A builder of visual inspection stations needs a six-axis industrial robot arm on its own pedestal. At each station the arm carries a high-resolution camera around machined workpieces on tables 800 to 900 mm high. The camera head must come off, so that the same arm can carry heavier gauges.

The stations run two shifts in heated halls with dust but no washing down. The arm is bolted to concrete with M16 anchors. Its drives stand in a separate cabinet. After a long shutdown the arm must still know its position.

This is a middle-priced machine: accurate and easy to service, but no laboratory instrument. The maker is a machine builder with its own machine shop. Tooling that pays only above a few thousand pieces a year is out of reach, and fitters assemble the arm with hand tools.

The buyer supplies the camera: 80 × 80 × 60 mm, with four M4 threads on 50 × 30 mm and two 4 mm pin holes 40 mm apart underneath.

| Need | Target or limit |
|---|---|
| Volume | 300 a year |
| Payload, all that lies beyond the tool face | 15 kg, centre up to 120 mm ahead and 100 mm off axis |
| Reach to the wrist centre | 1,440 mm |
| Speeds, waist to tool | 200, 200, 220, 380, 380, 600 °/s |
| Repeatability | ±0.1 mm |
| Waist travel | ±170° |
| Tool twist with camera connected | ±180° |
| Tool face | ISO 9409-1-50-4-M6 |
| Floor space over the feet | 650 × 650 mm |
| Mass with pedestal and camera head | 280 kg |
| Supply | 220 V, 3.5 kW |
| Position kept without power | 2 years |
| End stops, three main axes | stop the loaded arm from full speed |

**Design reasoning**

### What 15 kg asks of each axis

Stretched out, the payload's centre lies up to 0.96 m from the elbow axis: √(925² + 255²) mm. It asks 15 × 9.81 × 0.96 = 141 N m there, and 230 N m at the shoulder, 0.6 m further back. The arm's own weight raises these to an estimated 240 and 560 N m. At the bend axis the lever is √(270² + 100²) = 288 mm, so 42 N m. The twist sees 15 × 9.81 × 0.1 = 15 N m.

| Axis | Holding load, N m | Motor × ratio × 0.8 | Reducer rated / peak |
|---|---|---|---|
| Waist | none, only acceleration | 6.4 × 126: 645 | 412 / 1,029 |
| Shoulder | 560 | 6.4 × 121: 620 | 600 / 1,500 |
| Elbow | 240 | 2.4 × 137: 263 | 245 / 612 |
| Roll | 42 and the wrist | 1.27 × 90: 91 | 51 / 127 |
| Bend | 42 and the wrist | 1.27 × 100: 102 | 52 / 107 |
| Twist | 15 | 0.48 × 50: 19 | 16 / 34 |

The three main axes get cycloidal reducers whose own bearings carry the links. The wrist axes get strain-wave units, which are light and have little lost motion.

### Reach and table height

The shoulder stands 170 mm ahead of the waist axis and 870 mm above the floor, level with the tables. A lower arm of 600 mm and a forearm of 655 mm, set 155 mm above the elbow, give 170 + 600 + 673 = 1,443 mm.

### Four choices that shape the arm

| Question | Chosen | Rejected | Why it loses |
|---|---|---|---|
| Holding the shoulder | 600 N m reducer, 183 mm across | 412 N m reducer, 159 mm, with a balancing spring | The spring must supply about 150 N m and swing clear through 245° |
| Cables through the waist | Loop round the reducer, motor on the axis | Hollow reducer, motor beside it | Bundles of 20 and 26 mm need a bore of at least 46 mm, plus another gear stage |
| Bend motor | 175 mm back, on a belt | In line with its reducer | The reducer ends 81.5 mm from the middle plane, so the motor would reach 81.5 + 124 = 205.5 mm, twice as far out as the side cover |
| Links beyond the shoulder | Aluminium | Iron | Each kilogram at the elbow costs 6 N m at the shoulder, where 40 N m is spare |

The lower arm stands on one side only, so its output screws are reached from outside. The forearm stays in the robot's middle plane, close to the reducers' bearings.

### Joints that hold by friction

Nine M10 screws on a 78 mm circle carry the lower arm. At 46 kN each they hold 9 × 46 × 0.15 × 39 = 2,420 N m, against a peak of 1,500. A bare screw head would press the aluminium with 46,000 / 106 = 430 MPa, too much for A356. Hardened 20 mm washers bring this to about 210 MPa. That is near the yield strength of sand-cast A356-T6, so the loss of preload has to be measured; above 38% the joint slips at peak torque. Pilots centre the links, and diamond pins beside them only set the angle, so two close fits cannot fight.

### Roll and wrist

The roll motor sits 63 mm beside the axis and drives gears of 30 and 54 teeth, leaving the centre free for cables. With 0.2 mm of play at the gear's 40.5 mm radius, the tool moves 0.2 / 40.5 / 50 × 288 = 0.03 mm. The forearm hangs on its own crossed roller bearing, 80 × 120 × 16 mm. The elbow's peak torque loads it with about 2 × 612 / 0.1 = 12 kN, against 42 kN static.

### Pieces for 300 robots a year

Sand patterns suit this volume; dies do not. Castings need draft, cores with clear openings, and machined seats that few settings can reach.

| Pieces | Material | Process |
|---|---|---|
| Pedestal: 80 × 5 mm tube, plates | S235 | sawn or laser-cut, welded; pads machined together afterwards |
| Base | cast iron | sand cast, milled |
| Turntable | ductile iron | sand cast, milled |
| Lower arm, elbow, forearm, wrist body, side covers | A356 | sand cast, milled |
| Hubs, journal, cable tube | C45 | turned; running seats ground |
| Roll gears, tool flange | 42CrMo4 | turned; gears hobbed |
| Pulleys, bearing cap, wrist nose, motor adapter, lens hood | 6061 | turned or milled |
| Camera bracket; camera sleeve | 6061; 6063 | sawn from angle; sawn from extrusion; both then milled |
| Sheet covers, camera plates | 5052 | laser-cut; the drum's service cover is also rolled |
| Motor plate, retainer, connector panel; waist stop pin | S235 | laser-cut; turned |
| Harness tray; rear cap | acetal | laser-cut; turned |
| Gaskets | NBR | laser-cut |
| Battery board | FR4 | made as a circuit board |

Servos with brakes and encoders, reducers, bearings, belt, seals, connectors, glands and buffers are bought.

### Cables that survive the turning

In the base two bundles lie on a tray and fold back under the turntable. The fold moves at half the waist's rate. A window in the drum gives access to both clamps, so this harness is changed with the robot in place. Sleeved loops cross the shoulder and elbow. Seven leads, in a bundle of 18 mm, pass the roll axis in a 21 mm bore. The camera's leads hang beside the wrist.

### End stops

Polyurethane buffers meet cast lugs 3° past the shoulder and elbow limits. At the shoulder, peak torque and the loaded arm's weight give (1,500 + 560) / 0.116 = 17.8 kN, or 22 MPa on a 32 mm buffer.

At the waist a soft steel pin, 15 mm thick, meets a block at about 172.6°. It is meant to bend before a casting breaks, and is then renewed. It starts to yield near 235 × 331 / 21 = 3,700 N, and the drive's peak torque alone gives 1,029 / 0.175 = 5.9 kN. Even a slow, hard push may therefore cost a pin.

### Assembly and service

The waist reducer goes under the turntable, and its output is screwed to the base from below. Then follow the pedestal, motors, lower arm and a pre-built elbow. The forearm's screws are reached by a long driver between the prongs, through a window that is closed afterwards. Wrist, belt, most covers and the camera come last. Grease and oil plugs are reached from outside.

### Check against the brief

The model's end stops are worked out only for steady pushes; the full-speed stops that are called for below are not in it yet.

| Target | Verdict |
|---|---|
| 300 a year | Met in the choice of processes |
| 15 kg payload | To be tested at the elbow, which has 245 N m for about 240, and at the shoulder, with 600 for about 560; both loads must first be worked out from weighed links. With the centre at both limits the bend needs 42 + 3 = 45 N m, the 3 being about what the wrist's own weight adds, and has 52. Its reducer therefore has a ratio of 100: with 80, the same size and mass would bear only 44 and narrowly miss |
| Reach 1,440 mm | Met: 1,443 mm |
| Speeds | To be tested. The waist needs 4,200 rpm, the roll 5,700 and the bend 380 / 6 × 100 = 6,333, so the bend's motor and reducer are ordered for 6,500; the elbow needs 5,023 and the twist 5,000, and all but the roll's and bend's motors still need a top speed in their orders. But the motors give rated power near 3,000. Full load and full speed cannot be sustained together |
| ±0.1 mm | To be tested |
| Waist ±170° | Met; the stop lies beyond it, at about 172.6° |
| Twist ±180° with camera | Set to ±200°; the lead loop is to be tested |
| Tool face | Met: four M6 on a 50 mm circle, 31.5 mm recess, 63 mm rim, 6 mm pin hole |
| Camera mounting | Met: four M4 screws on 50 × 30 mm, one round and one diamond pin 40 mm apart |
| Removable camera head | Met: four M6 screws, two plugs and the forearm's lead clamp |
| Table height | Met: shoulder at 870 mm |
| Floor space, M16 anchors | Met: 560 × 560 mm, 18 mm holes |
| 280 kg | Estimated 248 kg; to be weighed |
| 220 V, 3.5 kW | To be tested. The motors' ratings add up to 5.7 kW, so they cannot all work at full power together, and the cabinet must cap their sum |
| 2 years without power | Met by calculation with two fresh cells: 2 × 7.7 Ah / 0.6 mA = 2.9 years. Part-used cells last less, so they are renewed before a long shutdown |
| Stops from full speed | Missed. At full speed the payload alone brings 0.5 × 15 × (1.56 × 3.49)² = 222 J to the shoulder's 14 mm buffer, and even half speed is not shown and has to be tested; the cabinet must watch speed near the limits and brake. Should that fail, the arm could break through and strike someone, so before release all three axes must get stops that are proven by test to take the loaded arm's full-speed energy while the drive still pushes. Their stroke and force, and the strength of the castings behind them, have to be worked out |
| Dust | Drives and covers are closed by seals, gaskets and sealant, to be tested. The waist's cable room has an open 2 mm gap under the turntable, the elbow's cover has an open 5 mm hole, and the camera case is vented, so cables and camera must tolerate dust; the buyer has yet to confirm this for the camera. The battery board and the main connector's back share the waist's room and must be shielded |
| Two shifts | Not shown: the life of reducers, belt and moving cables has to be worked out from the stations' cycle |
| Middle price | Not costed |

design.py (build123d, millimetres) builds the pieces and their assembly, and ends with product, the parts list, where each made piece names the folder of its shop programs. Its other words: bodies: what moves as one, the first standing still; joins: how the copies of a body hold; joints: a tree, each at 0 in the pose drawn; couples: gears, screws, belts and cables; cables: drawn only; order: each copy with the way it comes from, and how far; show: about six seconds of the product at work; stands: false if it is held, hung or bolted down; mounted: what a wall, door or bench holds; yearly: how many are made in a year; spec: the ratings, loads, sizes and flows of such a product; drives: what moves each axis; tools: tool points with their payload; unit: two parts of one bought reducer or screw. Part 1 of 5:

FILE: design.py
"""Six-axis inspection robot, 15 kg and 1440 mm, with its camera head and welded pedestal."""

import math
from bisect import bisect
from dataclasses import dataclass
from functools import cache
from itertools import accumulate

from build123d import *


# ---------------------------------------------------------------- axes
PEDESTAL_H = 500
J2_Y, J2_Z = 170, 370  # shoulder, from the middle of the mounting face
ARM_L = 600  # shoulder to elbow
J4_Z = 155  # elbow up to the forearm's line
FOREARM_L = 655  # elbow to the wrist centre
FLANGE_Y = 150  # wrist centre to the tool face
WAIST_RANGE, SHOULDER_RANGE, ELBOW_RANGE = (-170, 170), (-90, 155), (-80, 150)
OVERTRAVEL = 3  # from the controller's limit to the buffer, at shoulder and elbow

# ---------------------------------------------------------------- general
LEAD = 0.5  # lead-in chamfer of bores and spigots
FIT = 0.04  # play of a spigot in its seat, taken off the spigot
TIGHT = 0.03  # how much smaller the seat of a bought dowel or bearing is than the part
PIN_PLAY, PIN_UNDERCUT = 0.01, 0.2  # of a diamond pin: how much smaller its head is than its hole, and the width of the undercut below the head
JOINT_PIN, ROLL_PIN, TOOL_PIN, SMALL_PIN = (8, 16, 8), (4, 20, 6), (6, 16, 7), (4, 12, 4)  # diameter, length and head of the diamond pins that clock a piece beside its pilot or a round pin
PITCH = {3: 0.5, 4: 0.7, 5: 0.8, 6: 1, 8: 1.25, 10: 1.5, 12: 1.75, 16: 2, 20: 2.5}
CLEAR = {3: 3.4, 4: 4.5, 5: 5.5, 6: 6.6, 8: 9, 10: 11, 16: 18}
TAP_DRILL = {3: 2.5, 4: 3.3, 5: 4.2, 6: 5, 8: 6.8, 10: 8.5, 12: 10.2, 16: 14, 20: 17.5}
WASHER = {6: (12, 6.4, 1.6), 8: (16, 8.4, 1.6), 10: (20, 10.5, 2)}  # hardened, 300 HV
DRILL_POINT = 140
RUN_ON = 2.5  # pitches of drilled hole under a blind thread
WAYS = {"+X": ((1, 0, 0), (0, 1, 0)), "-X": ((-1, 0, 0), (0, -1, 0)), "+Y": ((0, 1, 0), (-1, 0, 0)), "-Y": ((0, -1, 0), (1, 0, 0)), "+Z": ((0, 0, 1), (1, 0, 0)), "-Z": ((0, 0, -1), (1, 0, 0))}
UP = (Align.CENTER, Align.CENTER, Align.MIN)
DOWN = (Align.CENTER, Align.CENTER, Align.MAX)


def facing(way, x=0, y=0, z=0):
    """The plane through a point that looks along an axis; on upright planes the second coordinate is height."""
    return Plane((x, y, z), x_dir=WAYS[way][1], z_dir=WAYS[way][0])


def polar(r, angle):
    return r * math.cos(math.radians(angle)), r * math.sin(math.radians(angle))


def radial(r, angle, z=0):
    """The plane that looks away from the z axis at that angle; its second coordinate is height."""
    return Plane((*polar(r, angle), z), x_dir=(*polar(1, angle + 90), 0), z_dir=(*polar(1, angle), 0))


def ring(pcd, count, start=0):
    return [polar(pcd / 2, start + 360 * k / count) for k in range(count)]


def corners(x, y, centre=(0, 0)):
    return [(centre[0] + i * x, centre[1] + j * y) for i, j in ((1, 1), (-1, 1), (-1, -1), (1, -1))]


def triples(pcd, start):
    """Nine screws in three groups, between the crankshafts of a cycloidal reducer."""
    return [polar(pcd / 2, start + 120 * k + a) for k in range(3) for a in (-32, 0, 32)]


@dataclass(frozen=True)
class Holes:
    """Like holes below a plane. kind: clear, tap or ream; sink: diameter and height of the spot face above the plane."""
    plane: Plane
    spots: list
    d: float
    depth: float
    kind: str = "clear"
    blind: bool = False
    sink: tuple = None
    pitch: float = None

    @property
    def lead(self):
        return self.pitch or PITCH[self.d]

    @property
    def drill(self):
        if self.kind == "tap":
            return self.d - self.pitch if self.pitch else TAP_DRILL[self.d]
        return round(self.d - 0.2, 1) if self.kind == "ream" else self.d

    @property
    def drilled(self):
        """Depth of the drill's full diameter."""
        return self.depth + self.blind * {"tap": RUN_ON * (self.kind == "tap" and self.lead), "ream": 1, "clear": 0}[self.kind]

    @property
    def point(self):
        return self.drill / 2 / math.tan(math.radians(DRILL_POINT / 2))

    def seats(self, lift=0):
        return [self.plane.location * Pos(x, y, lift) for x, y in self.spots]


def zero_hole(plane):
    """One of an axis's two holes, which a two-pin gauge enters when the axis stands at zero"""
    return Holes(plane, [(0, 0)], 3, 2.5, blind=True)


def plug_thread(plane, spots=((0, 0),), sunk=3):
    """The seat of a screw plug M10 x 1, at the mouth of a drilled way."""
    return Holes(plane, list(spots), 10, 10, "tap", True, (15, sunk), 1)


@dataclass(frozen=True)
class Bore:
    """A stepped bore below a plane: (diameter, depth) from the mouth inward, each mouth with a lead-in."""
    plane: Plane
    steps: tuple


def spun(points):
    return Solid.revolve(Face(Wire.make_polygon([(r, 0, z) for r, z in points])), 360, Axis.Z)


def drill(*patterns):
    """Cuts holes into the piece that is being built."""
    cutters = []
    for h in patterns:
        top = [(0, h.sink[1]), (h.sink[0] / 2, h.sink[1]), (h.sink[0] / 2, 0), (h.d / 2, 0)] if h.sink else [(0, 1), (h.d / 2, 1)]
        if not h.blind:
            end = [(h.d / 2, -h.depth - 0.5), (0, -h.depth - 0.5)]
        else:
            end = [(h.d / 2, -h.depth), *([(h.drill / 2, -h.depth), (h.drill / 2, -h.drilled)] if h.kind != "clear" else []), (0, -h.drilled - h.point)]
        cutter = spun(top + end)
        cutters += [cutter.moved(seat) for seat in h.seats()]
    add(cutters, mode=Mode.SUBTRACT)


def bore(*bores):
    """Cuts stepped bores into the piece that is being built."""
    for b in bores:
        points, top = [(0, 0)], 0
        for d, depth in b.steps:
            points += [(d / 2 + LEAD, -top), (d / 2, -top - LEAD), (d / 2, -depth)]
            top = depth
        add(spun([*points, (0, -top)]).moved(b.plane.location), mode=Mode.SUBTRACT)


# ---------------------------------------------------------------- bought drive units: sizes
@dataclass(frozen=True)
class Servo:
    """AC servo with brake, absolute encoder and shaft seal. z = 0 is the flange's face, the shaft points to +z, the sockets to +x."""
    frame: int
    flange: int
    spigot: int
    pcd: int
    screw: int
    shaft: int
    shaft_l: int
    key: int
    stack: int  # flange to the end of the stator housing
    shield: int  # flange to the end of the brake's shield
    length: int
    cap: int
    flat: int  # width of a side between the corner flutes
    watts: int
    torque: float
    seal: tuple  # outside diameter and width of the lip seal in the spigot
    grams: tuple  # housing, stator, rotor, brake, encoder, cap, seal

    @property
    def spots(self):
        return ring(self.pcd, 4, 45)


LARGE = Servo(100, 12, 95, 115, 8, 19, 55, 6, 176, 206, 232, 60, 50, 2000, 6.4, (35, 7), (1500, 3000, 1650, 400, 8, 42, 8))
MEDIUM = Servo(80, 8, 70, 90, 5, 19, 35, 6, 61, 98, 112, 68, 48, 750, 2.4, (35, 7), (1100, 680, 600, 380, 10, 45, 8))
SMALL = Servo(60, 7, 50, 70, 4, 14, 30, 5, 72, 106, 124, 58, 34, 400, 1.27, (30, 7), (580, 460, 340, 170, 8, 40, 6))
MINI = Servo(40, 5, 30, 46, 4, 8, 25, 3, 60, 90, 108, 38, 20, 150, 0.48, (22, 7), (230, 175, 120, 68, 3, 22, 4))
SPIGOT_L = 3
END_THREAD, INPUT_WEB = 16, 8  # the M6 in a shaft's end, and the web of the input gear that it clamps
MINI_END_THREAD, MINI_WEB = 7, 3  # the M3 in the smallest shaft's end, and the web of the wave generator that it clamps


@dataclass(frozen=True)
class Cycloid:
    """Two-stage cycloidal reducer. z = 0 is the case flange's seat, the output lies toward +z"""
    od: int
    flange: int
    pcd: int
    screw: int
    pilot: int
    depth: int
    nose: int
    out_d: int
    out_z: int
    out_pcd: int
    out_screw: int
    out_start: int
    dowel: int
    ratio: int
    rated: int
    peak: int
    grams: int

    @property
    def spots(self):
        return ring(self.pcd, 16, 11.25)

    @property
    def out_spots(self):
        return triples(self.out_pcd, self.out_start)

    @property
    def dowel_spot(self):
        return polar(self.out_pcd / 2, self.out_start + 60)


RV60 = Cycloid(183, 18, 168, 8, 153, 30, 28, 134, 36, 78, 10, 90, 8, 121, 600, 1500, 8900)
RV42 = Cycloid(159, 18, 148, 6, 136, 30, 28, 118, 36, 78, 10, 30, 8, 126, 412, 1029, 6300)
RV25 = Cycloid(133, 16, 123, 5, 113, 24, 28, 94, 38, 62, 8, 270, 8, 137, 245, 612, 3800)
JOINT_DOWEL_L, GREASE_SUMP, GREASE_WAY = JOINT_PIN[1], 10, 8  # half of the dowel stands in the output; grease leaves through the output's middle


@dataclass(frozen=True)
class Wave:
    """Strain-wave unit. z = 0 is the flange's input side, the output lies toward +z"""
    od: int
    flange: int
    pcd: int
    count: int
    screw: int
    body: int
    depth: float
    out_d: int
    out_z: int
    out_pcd: int
    out_count: int
    out_screw: int
    bore: int
    shaft: int
    in_d: int
    in_pcd: float
    dowel_r: int
    ratio: int
    rated: int
    peak: int
    grams: int
    build: str

    @property
    def spots(self):
        return ring(self.pcd, self.count, 180 / self.count)

    @property
    def out_spots(self):
        return ring(self.out_pcd, self.out_count)

    @property
    def dowel_spot(self):
        return polar(self.dowel_r, 180 / self.out_count)

    @property
    def in_spots(self):
        return ring(self.in_pcd, 6)

    @property
    def in_z(self):
        return -self.depth - WAVE_INPUT_L


WAVE25 = Wave(110, 9, 102, 12, 4, 90, 27.5, 76, 21, 66, 12, 4, 29, 35, 42, 35.5, 33, 50, 51, 127, 1400, "hollow, high-torque series, without output bearing")
WAVE20 = Wave(95, 8, 84, 12, 3, 74, 25.5, 62, 19, 46, 8, 4, 21, 26, 34, 27.5, 23, 100, 52, 107, 1350, "hollow, high-torque series, for up to 6500 rpm, with crossed roller bearing")
WAVE17 = Wave(79, 16, 70, 8, 4, 60, 0, 48, 30, 21, 6, 5, 8, 24, 0, 0, 19, 50, 16, 34, 680, "keyed, with crossed roller bearing")
WAVE_INPUT_L, WAVE_PROUD = 6, 3  # input end beyond the body; output face beyond the body
WAVE_DOWEL, WAVE_DOWEL_IN = ROLL_PIN[::2]  # the dowel that clocks what an output carries is pressed into that piece, and slides this deep into the output's H7 hole
WRIST_DOWEL_IN = 3.5  # at bend and twist it stands out less, so that the wrist body passes between the prongs with it

# ---------------------------------------------------------------- pedestal
TUBE, TUBE_WALL, TUBE_R = 80, 5, 8
LEG_PITCH = 340
FOOT, FOOT_T, FOOT_R, ANCHOR_PITCH = 220, 20, 15, 180
PAD, PAD_T, PAD_R = 160, 20, 5
LOW_RAIL_Z = 140
TOP_RAIL_Z = PEDESTAL_H - PAD_T - TUBE / 2
LEG_L = TOP_RAIL_Z - TUBE / 2 - FOOT_T
RAIL_L = LEG_PITCH - TUBE
SHORT_RAIL_L = (RAIL_L - TUBE) / 2
PAD_AT = (LEG_PITCH + TUBE - PAD) / 2
BOLT_AT, DOWEL_AT = LEG_PITCH / 2, (158, 122)
FOOT_HOLES = Holes(facing("+Z", z=FOOT_T), corners(ANCHOR_PITCH / 2, ANCHOR_PITCH / 2), CLEAR[16], FOOT_T)
PAD_THREAD = Holes(facing("+Z", z=PAD_T), [(BOLT_AT - PAD_AT, BOLT_AT - PAD_AT)], 16, PAD_T, "tap")
PIN_COLLAR, PIN_SEAT = (13, 1.8), (14, 2)  # the diamond pin's collar lies in a counterbore, shut in by the base
PAD_DOWELS = Holes(facing("+Z", z=PAD_T - PIN_SEAT[1]), [(x - PAD_AT, y - PAD_AT) for x, y in (DOWEL_AT, DOWEL_AT[::-1])], 10 - TIGHT, PAD_T - PIN_SEAT[1], "ream", sink=PIN_SEAT)
RAIL_RUN_OUTS = [Holes(facing("+Z", z=TUBE / 2), [(side * x, y - LEG_PITCH / 2) for side in (1, -1)], holes.drill, TUBE_WALL)
                 for holes, (y, x) in ((PAD_THREAD, (BOLT_AT, BOLT_AT)), (PAD_DOWELS, DOWEL_AT))]  # the pads' holes go on through the top rails' wall, so that tap and reamer run out
VENT_D = 5  # lets air out of a tube as it is welded shut


def make_foot_plate():
    with BuildPart() as foot:
        with BuildSketch():
            RectangleRounded(FOOT, FOOT, FOOT_R)
        extrude(amount=FOOT_T)
        drill(FOOT_HOLES)
    return foot.part


def make_mounting_pad():
    with BuildPart() as pad:
        with BuildSketch():
            RectangleRounded(PAD, PAD, PAD_R)
        extrude(amount=PAD_T)
        drill(PAD_THREAD, PAD_DOWELS)
    return pad.part


def tube_vent(x=0):
    return Holes(facing("-Z", x=x, z=-TUBE / 2), [(0, 0)], VENT_D, TUBE_WALL)


def square_tube(length, mitred=False):
    """Square tube along x, about its middle; mitred ends leave the +y side long."""
    with BuildPart() as tube:
        with BuildSketch(Plane.YZ):
            RectangleRounded(TUBE, TUBE, TUBE_R)
            RectangleRounded(TUBE - 2 * TUBE_WALL, TUBE - 2 * TUBE_WALL, TUBE_R - TUBE_WALL, mode=Mode.SUBTRACT)
        extrude(amount=length / 2 + mitred * TUBE, both=True)
        if mitred:
            for side in (1, -1):
                split(bisect_by=Plane((side * length / 2, 0, 0), z_dir=(-side, 1, 0)))
        drill(tube_vent())
    return tube.part


def make_leg():
    return square_tube(LEG_L)


def make_top_rail():
    with BuildPart() as rail:
        add(square_tube(LEG_PITCH, mitred=True))
        drill(*RAIL_RUN_OUTS)
    return rail.part


def make_rail():
    return square_tube(RAIL_L)


def make_short_rail():
    return square_tube(SHORT_RAIL_L)


# ---------------------------------------------------------------- base (origin: middle of the mounting face)
DRUM_R, DRUM_TOP_R, DRUM_H, DRUM_WALL = 161, 158, 184, 9
SKIRT_R, SKIRT_H = 174, 34
PLATE_R, PLATE_T, PLATE_EDGE, LUG_R, LUG_ROOT, LUG_BLEND = 180, 18, 3, 40, 66, 30
BOX_W, BOX_H, BOX_Y, BOX_CHAMFER, BOX_RIM = 226, 174, -226, 8, 12
WINDOW_W, WINDOW_H, WINDOW_Z = 190, 128, 92  # behind the panel
BOX_ROOM_R = (10, 30)  # corners inside the box, at its floor and under its roof, which carries the waist's stop
FLOOR_T, CONE_R, CONE_TOP_R, CONE_ROOF = 10, 100, 66, 22  # the cone that carries the waist reducer
J1_SEAT_Z = 170
J1_OUT_Z = J1_SEAT_Z - RV42.out_z
CONE_H = J1_OUT_Z + 5
MARK_W, MARK_L, MARK_Y = 30, 30, -170  # the block on the connector box: the waist's stop and zero mark
BOX_BOSS, LIFT_AT = (-88, -205, 16, 3), 146  # place, diameter and height of the boss on the box; the lifting threads in the lugs
PANEL_SCREWS = [(x, z) for x in (-103, 0, 103) for z in (20, 163)]
DRAIN_ANGLE, DRAIN_Z, DRAIN_PIPE = 30, J1_OUT_Z - 10, (14, 100)  # the waist's old grease leaves by a pipe, which passes between the two runs of the harness loop
LANES = ((102, 20), (131, 26))  # radius and sleeve of the loop's two bundles: to the large motors, and to the arm
CLAMP, CLAMP_R, CLAMP_SHIFT, CLAMP_RIB = (56, 24, 30), 115, 3, 16  # twin clamps at the loop's ends; radius of their screw, and their middle beyond it
TRAY_R, TRAY_ARC, TRAY_T, TRAY_TOP = (93, 146), (-150, 128), 6, 46  # the loop rolls on a tray, and its feed slides under one end
TRAY_POST_R, TRAY_POST_ANGLES, TRAY_POST = 121.5, (120, 70, 20, -35, -85, -145), (8, 5.3, TRAY_TOP - TRAY_T - FLOOR_T)
FEED_R, COUNTERSINK = (107.5, 138.5), 11.2
LOOP_START, LOOP_END = 135, 55
LOOP_BEND = -50  # where the loop turns back; it rolls at half the waist's rate, and so stays ahead of both clamps and of the grease pipe
# The harness is changed with the robot in place: the fixed clamp stands behind a window in the drum, and the waist turns the other clamp to it.
SERVICE_R, SERVICE_ARC, SERVICE_SCREW_ARC, SERVICE_Z = 157, 50, 44, (40, 158)
SERVICE_LAP, SERVICE_CORNER, COVER_T = 12, 6, 2
BASE_PILOT = Bore(facing("+Z", z=CONE_H), ((RV42.out_d, CONE_H - J1_OUT_Z),))
BASE_BOLTS = Holes(facing("+Z", z=PLATE_T - 2), corners(BOLT_AT, BOLT_AT), CLEAR[16], PLATE_T - 2, sink=(40, 3))
BASE_DOWELS = Holes(facing("+Z", z=PLATE_T), corners(*DOWEL_AT), 10, PLATE_T, "ream")
J1_OUT_HOLES = Holes(facing("-Z", z=J1_OUT_Z - 20), RV42.out_spots, CLEAR[10], 20, sink=(22, 4))
J1_DOWEL = Holes(facing("+Z", z=J1_OUT_Z), [(RV42.dowel_spot[0], -RV42.dowel_spot[1])], RV42.dowel, JOINT_DOWEL_L / 2 + 1, "ream", True)
J1_SUMP = Holes(J1_DOWEL.plane, [(0, 0)], GREASE_SUMP, 15, blind=True)
J1_DRAIN = plug_thread(radial(CONE_TOP_R - 0.5, DRAIN_ANGLE, DRAIN_Z))
J1_DRAIN_WAY = Holes(J1_DRAIN.plane, [(0, 0)], GREASE_WAY, CONE_TOP_R - 2, blind=True)
J1_DRAIN_HOLE = Holes(radial(DRUM_R - 1, DRAIN_ANGLE, DRAIN_Z), [(0, 0)], DRAIN_PIPE[0] + 0.5, DRUM_WALL + 2)
LIFT_THREADS = Holes(BASE_DOWELS.plane, corners(LIFT_AT, LIFT_AT), 12, PLATE_T, "tap")  # for four eye bolts DIN 580 M12; the robot is lifted with its arm folded over the base
BASE_ZERO = zero_hole(facing("-Y", y=MARK_Y - MARK_L / 2, z=(BOX_H + DRUM_H) / 2))
PANEL_THREADS = Holes(facing("-Y", y=BOX_Y), PANEL_SCREWS, 4, 8, "tap", True)
BASE_CLAMP_THREAD = Holes(facing("+Z", z=TRAY_TOP), [polar(CLAMP_R, LOOP_START)], 5, 13, "tap", True)
TRAY_THREADS = Holes(facing("+Z", z=FLOOR_T), [polar(TRAY_POST_R, angle) for angle in TRAY_POST_ANGLES], 5, FLOOR_T, "tap")
TRAY_HOLES = Holes(facing("+Z", z=TRAY_T), TRAY_THREADS.spots, CLEAR[5], TRAY_T)
EARTH_LUG = (14, 20, 2)  # width, depth and spot face of the lugs for the earth leads
BASE_EARTH = Holes(facing("-Y", y=BOX_Y + BOX_RIM + 14), [(45, 146)], 5, 9, "tap", True, (EARTH_LUG[0] + 4, EARTH_LUG[2]))
SERVICE_THREADS = [Holes(radial(SERVICE_R, LOOP_START + side * SERVICE_SCREW_ARC / 2), [(0, SERVICE_Z[0] + 8), (0, SERVICE_Z[1] - 8)], 4, DRUM_WALL, "tap") for side in (1, -1)]


@cache
def base_skin():
    with BuildPart() as skin:
        with BuildSketch() as plate:
            Circle(PLATE_R)
            with PolarLocations(0, 4, 45):
                reach = BOLT_AT * math.sqrt(2)
                lean = math.degrees(math.atan2(LUG_ROOT - LUG_R, reach - DRUM_R))
                flank = polar(LUG_R, 90 - lean)
                Polygon((DRUM_R - 10, -LUG_ROOT - 3), (reach + flank[0], -flank[1]), (reach + flank[0], flank[1]), (DRUM_R - 10, LUG_ROOT + 3), align=None)
            with Locations(corners(BOLT_AT, BOLT_AT)):
                Circle(LUG_R)
            with Locations((0, -BOLT_AT)):
                Rectangle(2 * BOLT_AT, 2 * LUG_R)
            fillet([v for v in plate.vertices() if abs(math.hypot(v.X, v.Y) - PLATE_R) < 0.01], LUG_BLEND)
        extrude(amount=PLATE_T, taper=2)
        fillet(skin.faces().sort_by(Axis.Z)[-1].edges(), PLATE_EDGE)
        with BuildSketch(Plane.XZ):
            Polygon((0, 0), (SKIRT_R, 0), (SKIRT_R, PLATE_T), (DRUM_R, SKIRT_H), (DRUM_TOP_R, DRUM_H), (0, DRUM_H), align=None)
        revolve(axis=Axis.Z)
        with BuildSketch(facing("-Y", y=BOX_Y)):  # connector box, drafted, with a splayed foot
            w, top = BOX_W / 2, BOX_W / 2 - 3
            half = [(w + 9, 0), (w + 8, PLATE_T), (w, PLATE_T + 10), (top, BOX_H - BOX_CHAMFER), (top - BOX_CHAMFER, BOX_H)]
            Polygon(*half, *[(-x, z) for x, z in half[::-1]], align=None)
        extrude(amount=BOX_Y + 80)
        with BuildSketch(Plane.XY.offset(BOX_H)):
            with Locations((0, MARK_Y)):
                RectangleRounded(MARK_W, MARK_L, 3)
        extrude(amount=DRUM_H - BOX_H, taper=3)
        with BuildSketch(Plane.XY.offset(BOX_H)):
            with Locations(BOX_BOSS[:2]):
                Circle(BOX_BOSS[2] / 2)
        extrude(amount=BOX_BOSS[3], taper=10)
    return skin.part


@cache
def base_room():
    """The ring in which the harness loops, and the inside of the connector box"""
    with BuildPart() as room:
        with BuildSketch(Plane.XZ) as section:
            Polygon((CONE_R, FLOOR_T), (DRUM_R - DRUM_WALL, FLOOR_T), (DRUM_TOP_R - DRUM_WALL, DRUM_H), (DRUM_TOP_R - DRUM_WALL, DRUM_H + 5), (0, DRUM_H + 5), (0, CONE_H), (CONE_TOP_R, CONE_H), (CONE_TOP_R, J1_OUT_Z - CONE_ROOF), align=None)
            fillet(section.vertices().group_by(Axis.Y)[0], 6)
        revolve(axis=Axis.Z)
        with BuildSketch(facing("-Y", y=BOX_Y + BOX_RIM)) as box:
            with Locations((0, WINDOW_Z - 4)):
                Rectangle(BOX_W - 24, BOX_H - 22)
            for row, radius in zip((0, -1), BOX_ROOM_R):
                fillet(box.vertices().group_by(Axis.Y)[row], radius)
        extrude(amount=BOX_Y + BOX_RIM + CONE_R)
        with BuildSketch(facing("-Y", y=BOX_Y - 5)):
            with Locations((0, WINDOW_Z)):
                RectangleRounded(WINDOW_W, WINDOW_H, 8)
        extrude(amount=-BOX_RIM - 10)
        with Locations(Pos(*polar(CLAMP_R, LOOP_START), TRAY_TOP) * Rot(Z=LOOP_START)):  # the rib that carries the clamp
            Box(CLAMP[0] + 24, CLAMP_RIB, TRAY_TOP, align=DOWN, mode=Mode.SUBTRACT)
        with BuildSketch(BASE_EARTH.plane.offset(EARTH_LUG[2])):  # the earth lug hangs from the box's roof
            x, z = BASE_EARTH.spots[0]
            with Locations((x, (z + BOX_H) / 2)):
                SlotCenterToCenter(BOX_H - z, EARTH_LUG[0], rotation=90)
        extrude(amount=-EARTH_LUG[1], mode=Mode.SUBTRACT)
    return room.part


@cache
def base_underside():
    """The hollow of the cone, through which the waist's output screws are reached"""
    with BuildPart() as room:
        with BuildSketch(Plane.XZ) as section:
            Polygon((0, -5), (CONE_R - 8, -5), (CONE_R - 8, 0), (CONE_TOP_R - 9, J1_OUT_Z - CONE_ROOF), (0, J1_OUT_Z - CONE_ROOF), align=None)
            fillet(section.vertices().group_by(Axis.Y)[-1].sort_by(Axis.X)[-1], 5)
        revolve(axis=Axis.Z)
    return room.part


def drum_patch(r0, r1, inset=0, corner=SERVICE_CORNER):
    """The service cover's outline, less an inset, between two radii."""
    arc, (low, high) = SERVICE_ARC - 2 * math.degrees(inset / SERVICE_R), SERVICE_Z
    with BuildPart() as patch:
        with BuildSketch(Plane.XZ.rotated((0, 0, LOOP_START - arc / 2))):
            Polygon((r0, low + inset), (r1, low + inset), (r1, high - inset), (r0, high - inset), align=None)
        revolve(axis=Axis.Z, revolution_arc=arc)
        fillet(patch.edges().filter_by(GeomType.LINE).filter_by(Plane.XY), corner)
    return patch.part


@cache
def service_window():
    """The window and the sunk seat of its cover"""
    return drum_patch(TRAY_R[1], DRUM_R + 2, SERVICE_LAP, 12) + drum_patch(SERVICE_R, DRUM_R + 2, -1)


def make_base():
    with BuildPart() as base:
        add(base_skin())
        add([base_room(), base_underside()], mode=Mode.SUBTRACT)
        add(service_window(), mode=Mode.SUBTRACT)
        bore(BASE_PILOT)
        drill(BASE_BOLTS, BASE_DOWELS, LIFT_THREADS, J1_OUT_HOLES, J1_DOWEL, J1_SUMP, J1_DRAIN, PANEL_THREADS, BASE_CLAMP_THREAD, TRAY_THREADS, BASE_EARTH, J1_DRAIN_HOLE, BASE_ZERO, *SERVICE_THREADS)
        drill(J1_DRAIN_WAY)
    return base.part


def make_service_cover():
    """Rolled to the drum, and bedded in sealant"""
    with BuildPart() as cover:
        add(drum_patch(SERVICE_R, SERVICE_R + COVER_T))
        drill(*[Holes(h.plane.offset(COVER_T), h.spots, CLEAR[4], COVER_T) for h in SERVICE_THREADS])
    return cover.part


def make_harness_tray():
    with BuildPart() as tray:
        with BuildSketch(Plane.XZ.rotated((0, 0, TRAY_ARC[0]))):
            Polygon((TRAY_R[0], 0), (TRAY_R[1], 0), (TRAY_R[1], TRAY_T), (TRAY_R[0], TRAY_T), align=None)
        revolve(axis=Axis.Z, revolution_arc=TRAY_ARC[1] - TRAY_ARC[0])
        fillet(tray.edges().filter_by(Axis.Z), 6)
        with Locations(TRAY_HOLES.seats()):
            CounterSinkHole(CLEAR[5] / 2, COUNTERSINK / 2, counter_sink_angle=90)
    return tray.part


# ---------------------------------------------------------------- overtravel stops of shoulder and elbow
@dataclass(frozen=True)
class Stop:
    """A block on a hub of the lower arm, with a buffer on both flanks."""
    angle: int  # from straight up toward the front
    r: int  # the buffers' middle, from the axis
    x: int  # and along it
    d: int  # their diameter
    half: int  # half the block's thickness

    @property
    def lug_x(self):
        return self.x + self.d / 2 - 2


SHOULDER_STOP, ELBOW_STOP = Stop(20, 116, 62, 32, 22), Stop(-149, 95, 52, 25, 18)
BUFFER_H, BUFFER_STUD, LUG_L = 14, (8, 10), 36


def lug_outline(stop, limit, root=None):
    """The lug that a buffer meets past that limit of the joint, across an axis along x."""
    side, inner, outer = math.copysign(1, limit), root or stop.r - stop.d / 2 + 2, stop.r + stop.d / 2 + 1
    with BuildSketch() as outline:
        with Locations(Rot(Z=-stop.angle - limit - side * OVERTRAVEL) * Pos(side * (stop.half + BUFFER_H + LUG_L / 2), (inner + outer) / 2)):
            RectangleRounded(LUG_L, outer - inner, 2)
    return outline.sketch


# ---------------------------------------------------------------- turntable (origin: as the base's)
DECK_R, DECK_Z, DECK_TOP, DECK_WEB = 166, 186, 212, 12
DECK_PADS, DECK_PAD = corners(113, 40), (60, 20, 4)
WELL_R, WELL_IN, WELL_TOP, SLOPE = 79, 67, 361, 38  # the wall round the waist motor, and the angle at which it rises to the shoulder
HORN = [(WELL_R, -85), (67, -132), (57, -132), (42, -88)]
SCALLOP_Y = -66
J1_MOTOR_Z, J1_PAD = 272, (104, 23, 3)  # the waist motor's seat; width, corner and height of its pad
SHOULDER_X0, SHOULDER_X1, SLOPE_R = -64, 32, 86  # the housing's faces; how far from its axis the slope passes
SHOULDER_R = 97  # to leave a wall round a stock reducer that is rated for the outstretched arm
NOSE_ANGLE, NOSE_FOOT, NOSE_SAG = -35, 180, 900
J2_SEAT_X, J2_MOTOR_X = 6, -47
J2_POCKET, J2_POCKET_R = 106, 10
UNDER_HUB_R, UNDER_RIM = 84, 14
DUCT = (-54, 22, 94, 162, 294)  # x, y and top of the harness room in the upright
STOP_RIB, STOP_RIB_T = [(58, DECK_TOP - 1), (136, DECK_TOP - 1), (136, 268), (128, 268)], 12  # braces the shoulder's forward lug against the deck
# The waist's stop pin hangs under the nose. It passes 3 over the connector box's cast roof, and meets the base's block just short of 173 degrees each way
WAIST_STOP_Y, WAIST_STOP_BOSS, WAIST_PIN_ROOM = 175, (40, 32), (32, 22)  # diameter and height of its boss, and of the counterbore in which a blow bends it
WAIST_PIN, WAIST_PIN_COLLAR, WAIST_PIN_BLEND = (15, 31), (25, 3), 3  # diameter and length from the seat; radius between the two
WAIST_PIN_STUD, WAIST_PIN_PITCH, WAIST_PIN_RELIEF = (20, 18), 1.5, (17.7, 3)
WAIST_PIN_HEX = (13, 4, 1)  # on its tip: across the flats, length, radius of the corners
RIM_PAD, DECK_HOLE_AT = (14, 3), (94, 97)  # width and height of the pad on the deck's rim
GREASE_PORT, DECK_MARK_Y = (40, 242), -182  # angle and height of the waist's grease inlet
J1_BORE = Bore(facing("-Z", z=J1_SEAT_Z), ((RV42.pilot, RV42.depth + 2),))
J1_GREASE_ROOM = (116, 246)  # diameter and top of the grease room over the reducer
# Each motor's spigot bore runs through to its reducer, so that both seats are bored from one side, in one setting
J1_MOTOR_BORE = Bore(facing("+Z", z=J1_MOTOR_Z), ((LARGE.spigot, J1_MOTOR_Z - J1_GREASE_ROOM[1]),))
J1_CASE_THREADS = Holes(J1_BORE.plane, RV42.spots, 6, 14, "tap", True)
J1_MOTOR_THREADS = Holes(J1_MOTOR_BORE.plane, LARGE.spots, 8, 15, "tap", True)
J2_BORE = Bore(facing("+X", SHOULDER_X1, J2_Y, J2_Z), ((RV60.od + 0.5, SHOULDER_X1 - J2_SEAT_X), (RV60.pilot, SHOULDER_X1 - J2_SEAT_X + RV60.depth + 2)))
J2_MOTOR_BORE = Bore(facing("-X", J2_MOTOR_X, J2_Y, J2_Z), ((LARGE.spigot, J2_SEAT_X - RV60.depth - 2 - J2_MOTOR_X),))
J2_CASE_THREADS = Holes(facing("+X", J2_SEAT_X, J2_Y, J2_Z), RV60.spots, 8, 15, "tap", True)
J2_MOTOR_THREADS = Holes(J2_MOTOR_BORE.plane, LARGE.spots, 8, 15, "tap", True)
DECK_THREADS = Holes(facing("+Z", z=DECK_TOP + DECK_PAD[2]), [(x + i * 19, y) for x, y in DECK_PADS for i in (-1, 1)], 6, 9, "tap", True)
DECK_CLAMP_THREAD = Holes(facing("-Z", z=DECK_Z), [polar(CLAMP_R, -LOOP_END)], 5, 13, "tap", True)
DECK_HOLE = Holes(facing("+Z", z=DECK_TOP), [DECK_HOLE_AT], 5, 6, "tap", True)
WAIST_STOP_THREAD = Holes(facing("-Z", 0, WAIST_STOP_Y, DECK_Z + WAIST_PIN_ROOM[1]), [(0, 0)], WAIST_PIN_STUD[0], WAIST_PIN_STUD[1] + 2.5, "tap", True, (WAIST_PIN_ROOM[0], WAIST_PIN_ROOM[1] + 1), WAIST_PIN_PITCH)
TURNTABLE_ZEROS = [zero_hole(facing("-Y", y=DECK_MARK_Y, z=DECK_Z + 7)), zero_hole(facing("+Y", 0, J2_Y + SHOULDER_R, J2_Z))]
J1_GREASE = Holes(radial(WELL_R - 2, *GREASE_PORT), [(0, 0)], 10, WELL_R - J1_GREASE_ROOM[0] / 2 + 5, "tap", pitch=1, sink=(15, 3))
J2_GREASE = Holes(facing("-X", SHOULDER_X0, J2_Y, J2_Z), [(-28, -62)], 10, J2_SEAT_X - RV60.depth - 2 - SHOULDER_X0, "tap", pitch=1)  # inlet
LEAD_PORTS = Holes(facing("-X", SHOULDER_X0, 0, 0), [(-109, 238), (-109, 274)], 25, DUCT[0] - SHOULDER_X0, "tap", pitch=1.5)  # motor leads
TRUNK_GLAND, TRUNK_SEAT, SPANNER_ROOM = 32, 43, 54  # thread and spot face of the two straight glands of the arm's harness; a counterbore that takes a tube spanner of 36
TRUNK_PORT = Holes(facing("+Y", -16, NOSE_FOOT + 10, 250), [(0, 0)], TRUNK_GLAND, NOSE_FOOT + 10 - DUCT[3], "tap", sink=(SPANNER_ROOM, 32), pitch=1.5)


def slope_plane():
    y, z = polar(SLOPE_R, 90 + SLOPE)
    return Plane((0, J2_Y + y, J2_Z + z), x_dir=(1, 0, 0), z_dir=(0, y, z))


@cache
def turntable_skin():
    with BuildPart() as upright:
        with BuildSketch(Plane.YZ.offset(SHOULDER_X0)):
            with BuildLine():
                at = lambda angle: Vector(J2_Y, J2_Z) + Vector(polar(SHOULDER_R, angle))
                ridge = Vector(J2_Y, J2_Z) + Vector(polar(SLOPE_R, 90 + SLOPE)) - Vector(polar(90, SLOPE))
                crease = at(90 + SLOPE + math.degrees(math.acos(SLOPE_R / SHOULDER_R)))
                Polyline((NOSE_FOOT, DECK_Z), (ridge.X, DECK_Z), ridge, crease)
                ThreePointArc(crease, at(45), at(NOSE_ANGLE))
                RadiusArc(at(NOSE_ANGLE), (NOSE_FOOT, DECK_Z), -NOSE_SAG / 3)
            make_face()
        extrude(amount=SHOULDER_X1 - SHOULDER_X0, dir=(1, 0, 0))
        fillet([e for e in upright.faces().sort_by(Axis.X)[0].edges() if e.center().Z > J2_Z], 4)
    with BuildPart() as well:
        with BuildSketch(Plane.XY.offset(DECK_TOP - 1)):
            with BuildLine():
                left = [(-x, y) for x, y in HORN]
                ThreePointArc((WELL_R, 0), (0, WELL_R), (-WELL_R, 0))
                Polyline((-WELL_R, 0), *left)
                ThreePointArc(left[-1], (0, SCALLOP_Y), HORN[-1])
                Polyline(*HORN[::-1], (WELL_R, 0))
            make_face()
        extrude(amount=WELL_TOP - DECK_TOP + 1, taper=1.1)
        split(bisect_by=slope_plane(), keep=Keep.BOTTOM)
    with BuildPart() as skin:
        with BuildSketch(Plane.XZ) as deck:
            Polygon((0, J1_SEAT_Z), (UNDER_HUB_R, J1_SEAT_Z), (UNDER_HUB_R + 1, DECK_Z), (DECK_R, DECK_Z), (DECK_R - 1, DECK_TOP), (0, DECK_TOP), align=None)
            fillet(deck.vertices().group_by(Axis.Y)[-1].sort_by(Axis.X)[-1], 4)
        revolve(axis=Axis.Z)
        with BuildSketch(Plane.XY.offset(DECK_TOP)):
            with Locations(DECK_PADS):
                SlotOverall(*DECK_PAD[:2])
        extrude(amount=DECK_PAD[2], taper=10)
        with BuildSketch(facing("-Y", y=DECK_MARK_Y)):  # zero mark
            with Locations((0, DECK_Z)):
                Trapezoid(MARK_W - 2, DECK_TOP - DECK_Z, 88, align=(Align.CENTER, Align.MIN))
        extrude(amount=-28)
        with BuildSketch(Plane.XY.offset(DECK_Z)):
            with Locations((DECK_R - RIM_PAD[1], 0)):
                RectangleRounded(4 * RIM_PAD[1], RIM_PAD[0], 2)
        extrude(amount=DECK_TOP - DECK_Z, taper=2)
        with BuildSketch(Plane.XY.offset(DECK_Z)):
            with Locations((0, WAIST_STOP_Y)):
                Circle(WAIST_STOP_BOSS[0] / 2)
        extrude(amount=WAIST_STOP_BOSS[1], taper=2)
        add([well.part, upright.part])
        for limit in SHOULDER_RANGE:
            extrude(facing("+X", SHOULDER_X1 - 1, J2_Y, J2_Z) * lug_outline(SHOULDER_STOP, limit), amount=SHOULDER_STOP.lug_x - SHOULDER_X1 + 1)
        with BuildSketch(Plane.YZ.offset(SHOULDER_X1 - 1)):
            Polygon(*STOP_RIB, align=None)
        extrude(amount=STOP_RIB_T + 1)
        with BuildSketch(Plane.XY.offset(J1_MOTOR_Z - J1_PAD[2])):  # room for the waist motor, open to the rear
            with Locations((0, -WELL_IN / 2)):
                RectangleRounded(2 * WELL_IN, 3 * WELL_IN + 2, WELL_IN - 2)
            with Locations((0, -WELL_IN - 2)):
                Rectangle(2 * WELL_IN, 2 * WELL_IN + 8)
        extrude(amount=180, taper=-1.1, mode=Mode.SUBTRACT)
        with BuildSketch(Plane.XY.offset(J1_MOTOR_Z)):
            RectangleRounded(J1_PAD[0], J1_PAD[0], J1_PAD[1])
        extrude(amount=-J1_PAD[2] - 1, taper=-3)
    return skin.part


@cache
def turntable_room():
    """The ring under the deck, the harness room in the upright and the waist's grease room"""
    with BuildPart() as room:
        with BuildSketch(Plane.XZ) as section:
            Polygon((UNDER_HUB_R + 4, DECK_Z - 5), (DECK_R - UNDER_RIM, DECK_Z - 5), (DECK_R - UNDER_RIM, DECK_TOP - DECK_WEB), (UNDER_HUB_R + 4, DECK_TOP - DECK_WEB), align=None)
            fillet(section.vertices().group_by(Axis.Y)[-1], 5)
        revolve(axis=Axis.Z)
        with Locations(Pos(*polar(CLAMP_R, LOOP_END), DECK_Z) * Rot(Z=LOOP_END)):
            Box(CLAMP[0] + 26, CLAMP[1], DECK_TOP - DECK_Z, align=UP, mode=Mode.SUBTRACT)
        with BuildSketch(Plane.YZ.offset(DUCT[0])) as duct:
            Polygon((DUCT[2], DECK_Z - 4), (DUCT[3] - 24, DECK_Z - 4), (DUCT[3] - 24, DECK_TOP - 6), (DUCT[3], DECK_TOP + 8), (DUCT[3], DUCT[4] - 30), (DUCT[2] + 14, DUCT[4]), (DUCT[2], DUCT[4]), (DUCT[2] - 14, DUCT[4] - 9), (DUCT[2] - 22, DECK_TOP), (DUCT[2], DECK_TOP - 14), align=None)
            fillet(duct.vertices().group_by(Axis.Y)[-1], 8)
        extrude(amount=DUCT[1] - DUCT[0])
        with BuildSketch(Plane.XZ) as grease:
            Polygon((0, DECK_Z), (J1_GREASE_ROOM[0] / 2, DECK_Z), (J1_GREASE_ROOM[0] / 2, J1_GREASE_ROOM[1]), (LARGE.spigot / 2 - 10, J1_GREASE_ROOM[1] + 4), (0, J1_GREASE_ROOM[1] + 4), align=None)
            fillet(grease.vertices().group_by(Axis.X)[-1].sort_by(Axis.Y)[-1], 8)
        revolve(axis=Axis.Z)
    return room.part


def make_turntable():
    with BuildPart() as table:
        add(turntable_skin())
        add(turntable_room(), mode=Mode.SUBTRACT)
        with BuildSketch(J2_MOTOR_BORE.plane):
            RectangleRounded(J2_POCKET, J2_POCKET, J2_POCKET_R)
        extrude(amount=J2_MOTOR_X - SHOULDER_X0, mode=Mode.SUBTRACT)
        bore(J1_BORE, J1_MOTOR_BORE, J2_BORE, J2_MOTOR_BORE)
        drill(J1_CASE_THREADS, J1_MOTOR_THREADS, J2_CASE_THREADS, J2_MOTOR_THREADS, DECK_THREADS, DECK_HOLE, DECK_CLAMP_THREAD, WAIST_STOP_THREAD, J1_GREASE, J2_GREASE, LEAD_PORTS, TRUNK_PORT, *TURNTABLE_ZEROS)
    return table.part


# ---------------------------------------------------------------- lower arm (origin: on the shoulder axis, in the robot's middle plane)
HUB_X, LOW_HUB_R, TOP_HUB_R, WAIST_HALF, WAIST_Z = 35, 85, 71, 72, 400
BEAM_X, BEAM_EDGE_X, FLARE = 92, 109, 88  # crown and edge of the inner face; how far the hubs flare into it
ARM_WALL = 8
# height, x and half width of the outer face, slope of the bevels beside it, wall under it
ARM_ROWS = [(-100, 88, 4, 0.3, 20), (-75, 105, 10, 0.35, 20), (-50, 115, 42, 0.8, 20), (-10, 128, 60, 1.15, 20), (35, 142, 60, 1.3, 20), (90, 158, 50, 1.4, 20), (140, 165, 43, 1.35, 11), (220, 165, 41, 1.35, 8), (300, 165, 40, 1.35, 8),
            (380, 165, 40, 1.4, 8), (460, 165, 40, 1.4, 8), (520, 163, 42, 1.6, 16), (560, 156, 49, 2, 20), (600, 144, 52, 2.1, 20), (635, 133, 44, 1.7, 20), (657, 123, 20, 1.2, 20), (690, 72, 4, 0.3, 20)]
ARM_CROWN = 0.08  # rise of the outer face over its half width
LOW_FLOOR_X, TOP_FLOOR_X = 72, 80  # where the output screws bear
J3_SEAT_X = 12
LOW_COVER = Plane((124, 0, 0), x_dir=(0, 1, 0), z_dir=(polar(1, -17)[0], 0, polar(1, -17)[1]))
TOP_COVER = Plane((137, 0, ARM_L), x_dir=(0, 1, 0), z_dir=(polar(1, 17)[0], 0, polar(1, 17)[1]))
LOW_EGG = ((-6, 55), (66, 32))  # two circles, along the cover and radius, whose hull is the recess
TOP_EGG = ((14, 46), (-20, 42))
LEDGE, COVER_PLAY = 6, 1
LOW_COVER_SCREWS, TOP_COVER_SCREWS = [(0, -54), (-20, 82), (20, 82)], [(0, 53), (-22, -47), (22, -47)]
CLIP_PADS, CLIP_X, CLIP_HALF, CLIP_R = (187, 447), 173, 41, 10
# The harness enters and leaves by two flanged elbows, which turn it into the plane of its loops
ARM_PORT_Z, OUTLET_ANGLE = (205, 425), 25  # heights; the outlets' rise from straight ahead
PORT_X, PORT_D, PORT_WALL, PORT_FLANGE, PORT_SCREWS = 98, 30, 12, (66, 5), corners(14, 23)  # the seat, its hole and the wall under it; diameter and thickness of an elbow's flange
J2_OUT_BORE = Bore(facing("-X", HUB_X), ((RV60.out_d, J2_SEAT_X + RV60.out_z - HUB_X),))
J3_OUT_BORE = Bore(facing("-X", HUB_X, 0, ARM_L), ((RV25.pilot + 3, J3_SEAT_X + RV25.nose + 2 - HUB_X), (RV25.out_d, J3_SEAT_X + RV25.out_z - HUB_X)))
J2_OUT_HOLES = Holes(facing("+X", LOW_FLOOR_X), RV60.out_spots, CLEAR[10], LOW_FLOOR_X - J2_SEAT_X - RV60.out_z, sink=(22, 4))
J3_OUT_HOLES = Holes(facing("+X", TOP_FLOOR_X, 0, ARM_L), RV25.out_spots, CLEAR[8], TOP_FLOOR_X - J3_SEAT_X - RV25.out_z, sink=(17.5, 4))
ARM_DOWELS = [Holes(facing("-X", seat + r.out_z, 0, z), [(-r.dowel_spot[0], r.dowel_spot[1])], r.dowel, JOINT_DOWEL_L / 2 + 1, "ream", True) for r, seat, z in ((RV60, J2_SEAT_X, 0), (RV25, J3_SEAT_X, ARM_L))]
DRAIN_X = 62  # old grease leaves each output's middle by a way between its screws, to a plug in the hub's rim
ARM_SUMPS = [Holes(h.plane, [(0, 0)], GREASE_SUMP, DRAIN_X + GREASE_SUMP / 2 - h.plane.origin.X, blind=True) for h in ARM_DOWELS]
ARM_DRAINS = [plug_thread(facing("-Z", DRAIN_X, 0, 1 - LOW_HUB_R)), plug_thread(facing("+Z", DRAIN_X, 0, ARM_L + TOP_HUB_R - 1))]
ARM_DRAIN_WAYS = [Holes(h.plane, [(0, 0)], GREASE_WAY + 0.5, r - 3, blind=True) for h, r in zip(ARM_DRAINS, (LOW_HUB_R, TOP_HUB_R))]
ARM_MARKS = (("+Y", 1, 0, LOW_HUB_R + 4), ("-Y", -1, ARM_L, TOP_HUB_R + 4))
ARM_ZEROS = [zero_hole(facing(way, HUB_X + 10, side * r, z)) for way, side, z, r in ARM_MARKS]
COVER_DRAIN = (0, -22, 5)  # place and diameter of the hole in the elbow's cover
LOW_COVER_THREADS = Holes(LOW_COVER, LOW_COVER_SCREWS, 3, 7, "tap", True)
TOP_COVER_THREADS = Holes(TOP_COVER, TOP_COVER_SCREWS, 3, 7, "tap", True)
CLIP_THREADS = Holes(facing("+X", CLIP_X), [(y, z) for y in (-26, 26) for z in CLIP_PADS], 5, 8, "tap", True)
PORT_PLANES = [Plane((PORT_X, 0, z), x_dir=(0, *polar(1, OUTLET_ANGLE)), z_dir=(-1, 0, 0)) for z in ARM_PORT_Z]
ARM_PORTS = [Bore(plane, ((PORT_D, PORT_WALL + 1),)) for plane in PORT_PLANES]
PORT_THREADS = [Holes(plane, PORT_SCREWS, 5, PORT_WALL, "tap") for plane in PORT_PLANES]
ARM_EARTH_ANGLE = 30
ARM_EARTH = Holes(facing("+X", LOW_FLOOR_X + 6), [polar(21, ARM_EARTH_ANGLE)], 5, 9, "tap", True, BASE_EARTH.sink)  # under the shoulder cover
EYE_THREADS = [Holes(facing(way, 102, side * WAIST_HALF, ARM_L - 36), [(0, 0)], 8, ARM_WALL + 2, "tap") for way, side in (("+Y", 1), ("-Y", -1))]  # to lift the bare arm
ARM_STOPS = ((0, LOW_HUB_R, SHOULDER_STOP), (ARM_L, TOP_HUB_R, ELBOW_STOP))

def flank(z, stop, side):
    """The plane on a stop block's flank, about the middle of its buffer."""
    (up, front), t = polar(1, stop.angle), side * stop.half
    return Plane((stop.x, stop.r * front + t * up, z + stop.r * up - t * front), x_dir=(1, 0, 0), z_dir=(0, side * up, -side * front))


BUFFER_THREADS = [Holes(flank(z, stop, side), [(0, 0)], BUFFER_STUD[0], BUFFER_STUD[1] + 1.5, "tap", True) for z, _, stop in ARM_STOPS for side in (1, -1)]


def egg(circles, inset=0):
    """The hull of two circles on the y axis."""
    (a, ra), (b, rb) = sorted((y, r - inset) for y, r in circles)
    lean = math.degrees(math.asin((ra - rb) / (b - a)))
    low, high = Vector(0, a) + Vector(polar(ra, lean)), Vector(0, b) + Vector(polar(rb, lean))
    with BuildSketch() as outline:
        with BuildLine():
            Line(low, high)
            ThreePointArc(high, (0, b + rb), (-high.X, high.Y))
            Line((-high.X, high.Y), (-low.X, low.Y))
            ThreePointArc((-low.X, low.Y), (0, a - ra), low)
        make_face()
    return outline.sketch


def smooth(rows, count):
    """Rows at even steps of their first number, on curves that pass through the given ones and never overshoot them."""
    rates = [[(v - u) / (b[0] - a[0]) for u, v in zip(a, b)] for a, b in zip(rows, rows[1:])]
    slopes = [rates[0], *([2 * p * q / (p + q) if p * q > 0 else 0 for p, q in zip(a, b)] for a, b in zip(rates, rates[1:])), rates[-1]]
    out = []
    for i in range(count):
        s = rows[0][0] + (rows[-1][0] - rows[0][0]) * i / (count - 1)
        k = min(bisect([r[0] for r in rows], s) - 1, len(rows) - 2)
        h = rows[k + 1][0] - rows[k][0]
        t = (s - rows[k][0]) / h
        out.append([(1 + 2 * t) * (1 - t) ** 2 * a + t * (1 - t) ** 2 * h * p + t * t * (3 - 2 * t) * b + t * t * (t - 1) * h * q for a, b, p, q in zip(rows[k], rows[k + 1], slopes[k], slopes[k + 1])])
    return out


def arm_section(z, x, half, slope, wall, hollow):
    """Crowned outer face between two bevels, drawn on past the arm's sides."""
    if hollow:
        x, half = x - wall, max(half - 4, 2)
    side, back = LOW_HUB_R + 8, -20
    edge = x - slope * (side - half)
    p = [Vector(*v, z) for v in ((x, half), (edge, side), (back, side), (back, -side), (edge, -side), (x, -half))]
    return Wire([*(Edge.make_line(a, b) for a, b in zip(p, p[1:])), Edge.make_three_point_arc(p[-1], (x + ARM_CROWN * half, 0, z), p[0])])


@cache
def arm_body(hollow=False):
    """The arm's outside, or the room within it."""
    wall = ARM_WALL * hollow
    with BuildPart() as inner_side:
        with BuildSketch(Plane.XY.offset(20)):  # the beam's crowned inner face
            with BuildLine():
                side, rise = LOW_HUB_R + 5, (BEAM_EDGE_X - BEAM_X) * ((LOW_HUB_R + 5) / WAIST_HALF) ** 2
                ThreePointArc((BEAM_X + wall + rise, side), (BEAM_X + wall, 0), (BEAM_X + wall + rise, -side))
                Polyline((BEAM_X + wall + rise, -side), (180, -side), (180, side), (BEAM_X + wall + rise, side))
            make_face()
        extrude(amount=ARM_L - 40, dir=(0, 0, 1))
        for z, r, floor in ((0, LOW_HUB_R, LOW_FLOOR_X), (ARM_L, TOP_HUB_R, TOP_FLOOR_X)):  # the hubs flare into it
            with BuildSketch(Plane.XY.offset(z)):
                with BuildLine():
                    foot, lip = ((floor + 2, r - 2) if hollow else (HUB_X, r - 1.5)), (BEAM_EDGE_X + 7 + wall, r + FLARE)
                    RadiusArc(foot, lip, -150 if hollow else -FLARE - 6)
                    Polyline(lip, (181, lip[1]), (181, 0), (foot[0], 0), foot)
                make_face()
            revolve(axis=Axis((0, 0, z), (1, 0, 0)))
    with BuildPart() as arm:
        with BuildSketch(Plane.YZ.offset(HUB_X - 1)):
            with BuildLine():
                low, waist, top = LOW_HUB_R - wall, WAIST_HALF - wall, TOP_HUB_R - wall
                lean = math.degrees(math.atan2(low - waist, WAIST_Z)) * 1.6
                for side in (1, -1):
                    y, z = polar(low, lean)
                    Spline((side * y, z), (side * top, ARM_L), tangents=((-side * z, y), (0, 1)))
                ThreePointArc((y, z), (0, -low), (-y, z))
                ThreePointArc((top, ARM_L), (0, ARM_L + top), (-top, ARM_L))
            make_face()
        extrude(amount=144, dir=(1, 0, 0))
        add(inner_side.part, mode=Mode.INTERSECT)
        add(Solid.make_loft([arm_section(*row, hollow) for row in smooth(ARM_ROWS, 40)]), mode=Mode.INTERSECT)
    return arm.part


@cache
def arm_skin():
    with BuildPart() as skin:
        add(arm_body())
        for z in CLIP_PADS:  # pads for the clips of a process cable
            with BuildSketch(Plane.XY.offset(z)) as pad:
                x = CLIP_X - CLIP_R + 3
                Polygon((x, -CLIP_HALF), (x + CLIP_R - 1.5, -CLIP_HALF), (x + CLIP_R, 0), (x + CLIP_R - 1.5, CLIP_HALF), (x, CLIP_HALF), align=None)
                fillet([v for v in pad.vertices() if v.X > x + 1 and abs(v.Y) > 1], 6)
            revolve(axis=Axis((x, 0, z), (0, 1, 0)))
        for way, side, z, r in ARM_MARKS:  # pads of the zero marks
            with BuildSketch(facing(way, HUB_X + 10, side * (r - 10), z)):
                RectangleRounded(14, 22, 3)
            extrude(amount=10, taper=3)
        for z, hub, stop in ARM_STOPS:  # the stop blocks, rounded about their buffers
            with BuildSketch(flank(z, stop, 1)):
                Circle(stop.d / 2 + 2)
                Rectangle(stop.d + 4, stop.r - hub + 8, align=(Align.CENTER, Align.MIN))
            extrude(amount=-2 * stop.half)
    return skin.part


@cache
def arm_windows():
    """The openings under the hub covers, through which the output screws are reached"""
    with BuildPart() as windows:
        for plane, circles, screws, output in ((LOW_COVER, LOW_EGG, LOW_COVER_SCREWS, J2_OUT_HOLES), (TOP_COVER, TOP_EGG, TOP_COVER_SCREWS, J3_OUT_HOLES)):
            with BuildSketch(plane.offset(-19)):
                add(egg(circles, LEDGE))
                with Locations(screws):
                    Circle(6, mode=Mode.SUBTRACT)
            extrude(amount=45)
            with Locations(output.seats(output.sink[1])):
                Cylinder(output.sink[0] / 2 + 1.2, 90, align=UP)
    return windows.part


@cache
def arm_room():
    """The arm's hollow, less the earth lug on the shoulder's floor and the pads behind the harness ports"""
    with BuildPart() as room:
        add(arm_body(True))
        with Locations(ARM_EARTH.seats(EARTH_LUG[2])):
            Cylinder(EARTH_LUG[0] / 2, EARTH_LUG[1], align=DOWN, mode=Mode.SUBTRACT)
        with Locations(PORT_PLANES):
            Cylinder(PORT_FLANGE[0] / 2 + 4, PORT_WALL, align=DOWN, mode=Mode.SUBTRACT)
    return room.part


def make_lower_arm():
    with BuildPart() as arm:
        add(arm_skin())
        add(arm_room(), mode=Mode.SUBTRACT)
        add(arm_windows(), mode=Mode.SUBTRACT)
        for plane, circles in ((LOW_COVER, LOW_EGG), (TOP_COVER, TOP_EGG)):
            with BuildSketch(plane):
                add(egg(circles))
            extrude(amount=25, mode=Mode.SUBTRACT)
        with BuildSketch(Plane.YZ.offset(CLIP_X)):
            with Locations([(0, z) for z in CLIP_PADS]):
                Rectangle(3 * CLIP_HALF, 3 * CLIP_R)
        extrude(amount=10, mode=Mode.SUBTRACT)
        with Locations(PORT_PLANES):
            Cylinder(PORT_FLANGE[0] / 2 + 1, PORT_X - BEAM_X + 1, align=UP, mode=Mode.SUBTRACT)
        bore(J2_OUT_BORE, J3_OUT_BORE, *ARM_PORTS)
        drill(J2_OUT_HOLES, J3_OUT_HOLES, LOW_COVER_THREADS, TOP_COVER_THREADS, CLIP_THREADS, *PORT_THREADS, ARM_EARTH, *ARM_DOWELS, *ARM_SUMPS, *ARM_DRAINS, *EYE_THREADS, *BUFFER_THREADS, *ARM_ZEROS)
        drill(*ARM_DRAIN_WAYS)
    return arm.part


def hub_cover(circles, screws, hole=None):
    """Floors a hub's recess, bedded in sealant."""
    with BuildPart() as cover:
        with BuildSketch():
            add(egg(circles, COVER_PLAY))
            with Locations(screws):
                Circle(CLEAR[3] / 2, mode=Mode.SUBTRACT)
            if hole:
                with Locations(hole[:2]):
                    Circle(hole[2] / 2, mode=Mode.SUBTRACT)
        extrude(amount=COVER_T, dir=(0, 0, 1))
    return cover.part


def make_shoulder_cover():
    return hub_cover(LOW_EGG, LOW_COVER_SCREWS)


def make_elbow_cover():
    return hub_cover(TOP_EGG, TOP_COVER_SCREWS, COVER_DRAIN)


# ---------------------------------------------------------------- elbow housing (origin: on the elbow axis, in the middle plane)
ELBOW_R, ELBOW_X0, ELBOW_X1 = 72, -26, 32
ROLL_R, ROLL_Y0, ROLL_Y1 = 68, 58, 182
WEB_X0, RIB_T, RIB_FOOT, RIB_TOP = -18, 9, (0, 70), J4_Z - 32
WEB_FRONT = ((ROLL_Y1 - 8, J4_Z - 70), (108, 32), (56, -42))  # the front edge's arc
WEB_BEAD, WEB_BEAD_SIZE = ((160, 85), (130, 62), (102, 35)), (9, 3)  # its arc along that edge; width and height
CROSS_RIB = [(12, 60), (38, 60), (56, 88), (30, 88)]  # between the two ribs at the back
ROLL_PADS, ROLL_PAD = (82, 158), (84, 15, 76)  # places; length, width and height over the axis
SADDLE = (40, 4)  # width and depth of the relief between each pad's ends
GEAR_MODULE, PINION_TEETH, GEAR_TEETH = 1.5, 30, 54
J4_MOTOR_X = -GEAR_MODULE * (PINION_TEETH + GEAR_TEETH) / 2
BOSS, BOSS_L = 68, 70
J4_SEAT_Y, BULKHEAD = 144, (84, 94)  # the roll reducer's seat and the wall behind the gears
HUB_SEAL, TUBE_SEAL = (90, 110, 8), (25, 40, 7)  # they close the gear room, in which gears, reducer and bearing run in oil; it is filled to 70 per cent, and the air over it takes up the heat's swell
# The forearm hangs on a crossed roller bearing of its own, which bears 2060 N m at rest
ROLL_BEARING, ROLL_BEARING_Y = (80, 120, 16), 169
ROLL_BEAD_R, ROLL_BEAD_L, BEARING_CAP_PCD = 71, 14, 131  # the housing's mouth, which takes the screws of the bearing's cap
CLAMP_GAP = 0.2  # stays open under the bearing's cap and under the hub, so that their screws load the bearing's rings and nothing else
CAP_O_RING, CAP_O_RING_SEAT = (121, 1.5), (124, 1)  # closes that gap under the cap
CAP_D, CAP_L, CAP_SPIGOT, CAP_PCD = 58, 19, 44, 51
ELBOW_PEG = (54, 86, 18)  # angle, radius and length of the peg on the web
LEDGE_Y, LEDGE_Z, LEDGE_H = (62, 172), (86, 110), 8  # the ledge under the roll housing
HARNESS_ROOM, HARNESS_ROOM_AT, ELBOW_WALL = (58, 76, 26), (-4, -8), 7
J3_BORE = Bore(facing("+X", ELBOW_X1), ((RV25.od + 1, ELBOW_X1 - J3_SEAT_X), (RV25.pilot, ELBOW_X1 - J3_SEAT_X + RV25.depth + 2)))
J3_MOTOR_BORE = Bore(facing("-X", ELBOW_X0), ((MEDIUM.spigot, J3_SEAT_X - RV25.depth - 2 - ELBOW_X0),))
J3_CASE_THREADS = Holes(facing("+X", J3_SEAT_X), RV25.spots, 5, 16, "tap", True)
J3_MOTOR_THREADS = Holes(J3_MOTOR_BORE.plane, MEDIUM.spots, 5, J3_MOTOR_BORE.steps[0][1], "tap")
J3_GREASE = Holes(J3_MOTOR_BORE.plane, [(0, -50)], 10, J3_MOTOR_BORE.steps[0][1], "tap", pitch=1)  # inlet
ELBOW_ZERO = zero_hole(facing("-Y", 6, -ELBOW_R))
J4_BORE = Bore(facing("+Y", 0, ROLL_Y1, J4_Z), (CAP_O_RING_SEAT, (ROLL_BEARING[1], ROLL_Y1 - ROLL_BEARING_Y), (WAVE25.od + 2, ROLL_Y1 - J4_SEAT_Y), (WAVE25.body, ROLL_Y1 - J4_SEAT_Y + 22)))
J4_CASE_THREADS = Holes(facing("+Y", 0, J4_SEAT_Y, J4_Z), WAVE25.spots, 4, 12, "tap", True)
BEARING_CAP_THREADS = Holes(J4_BORE.plane, ring(BEARING_CAP_PCD, 12, 15), 4, 10, "tap", True)
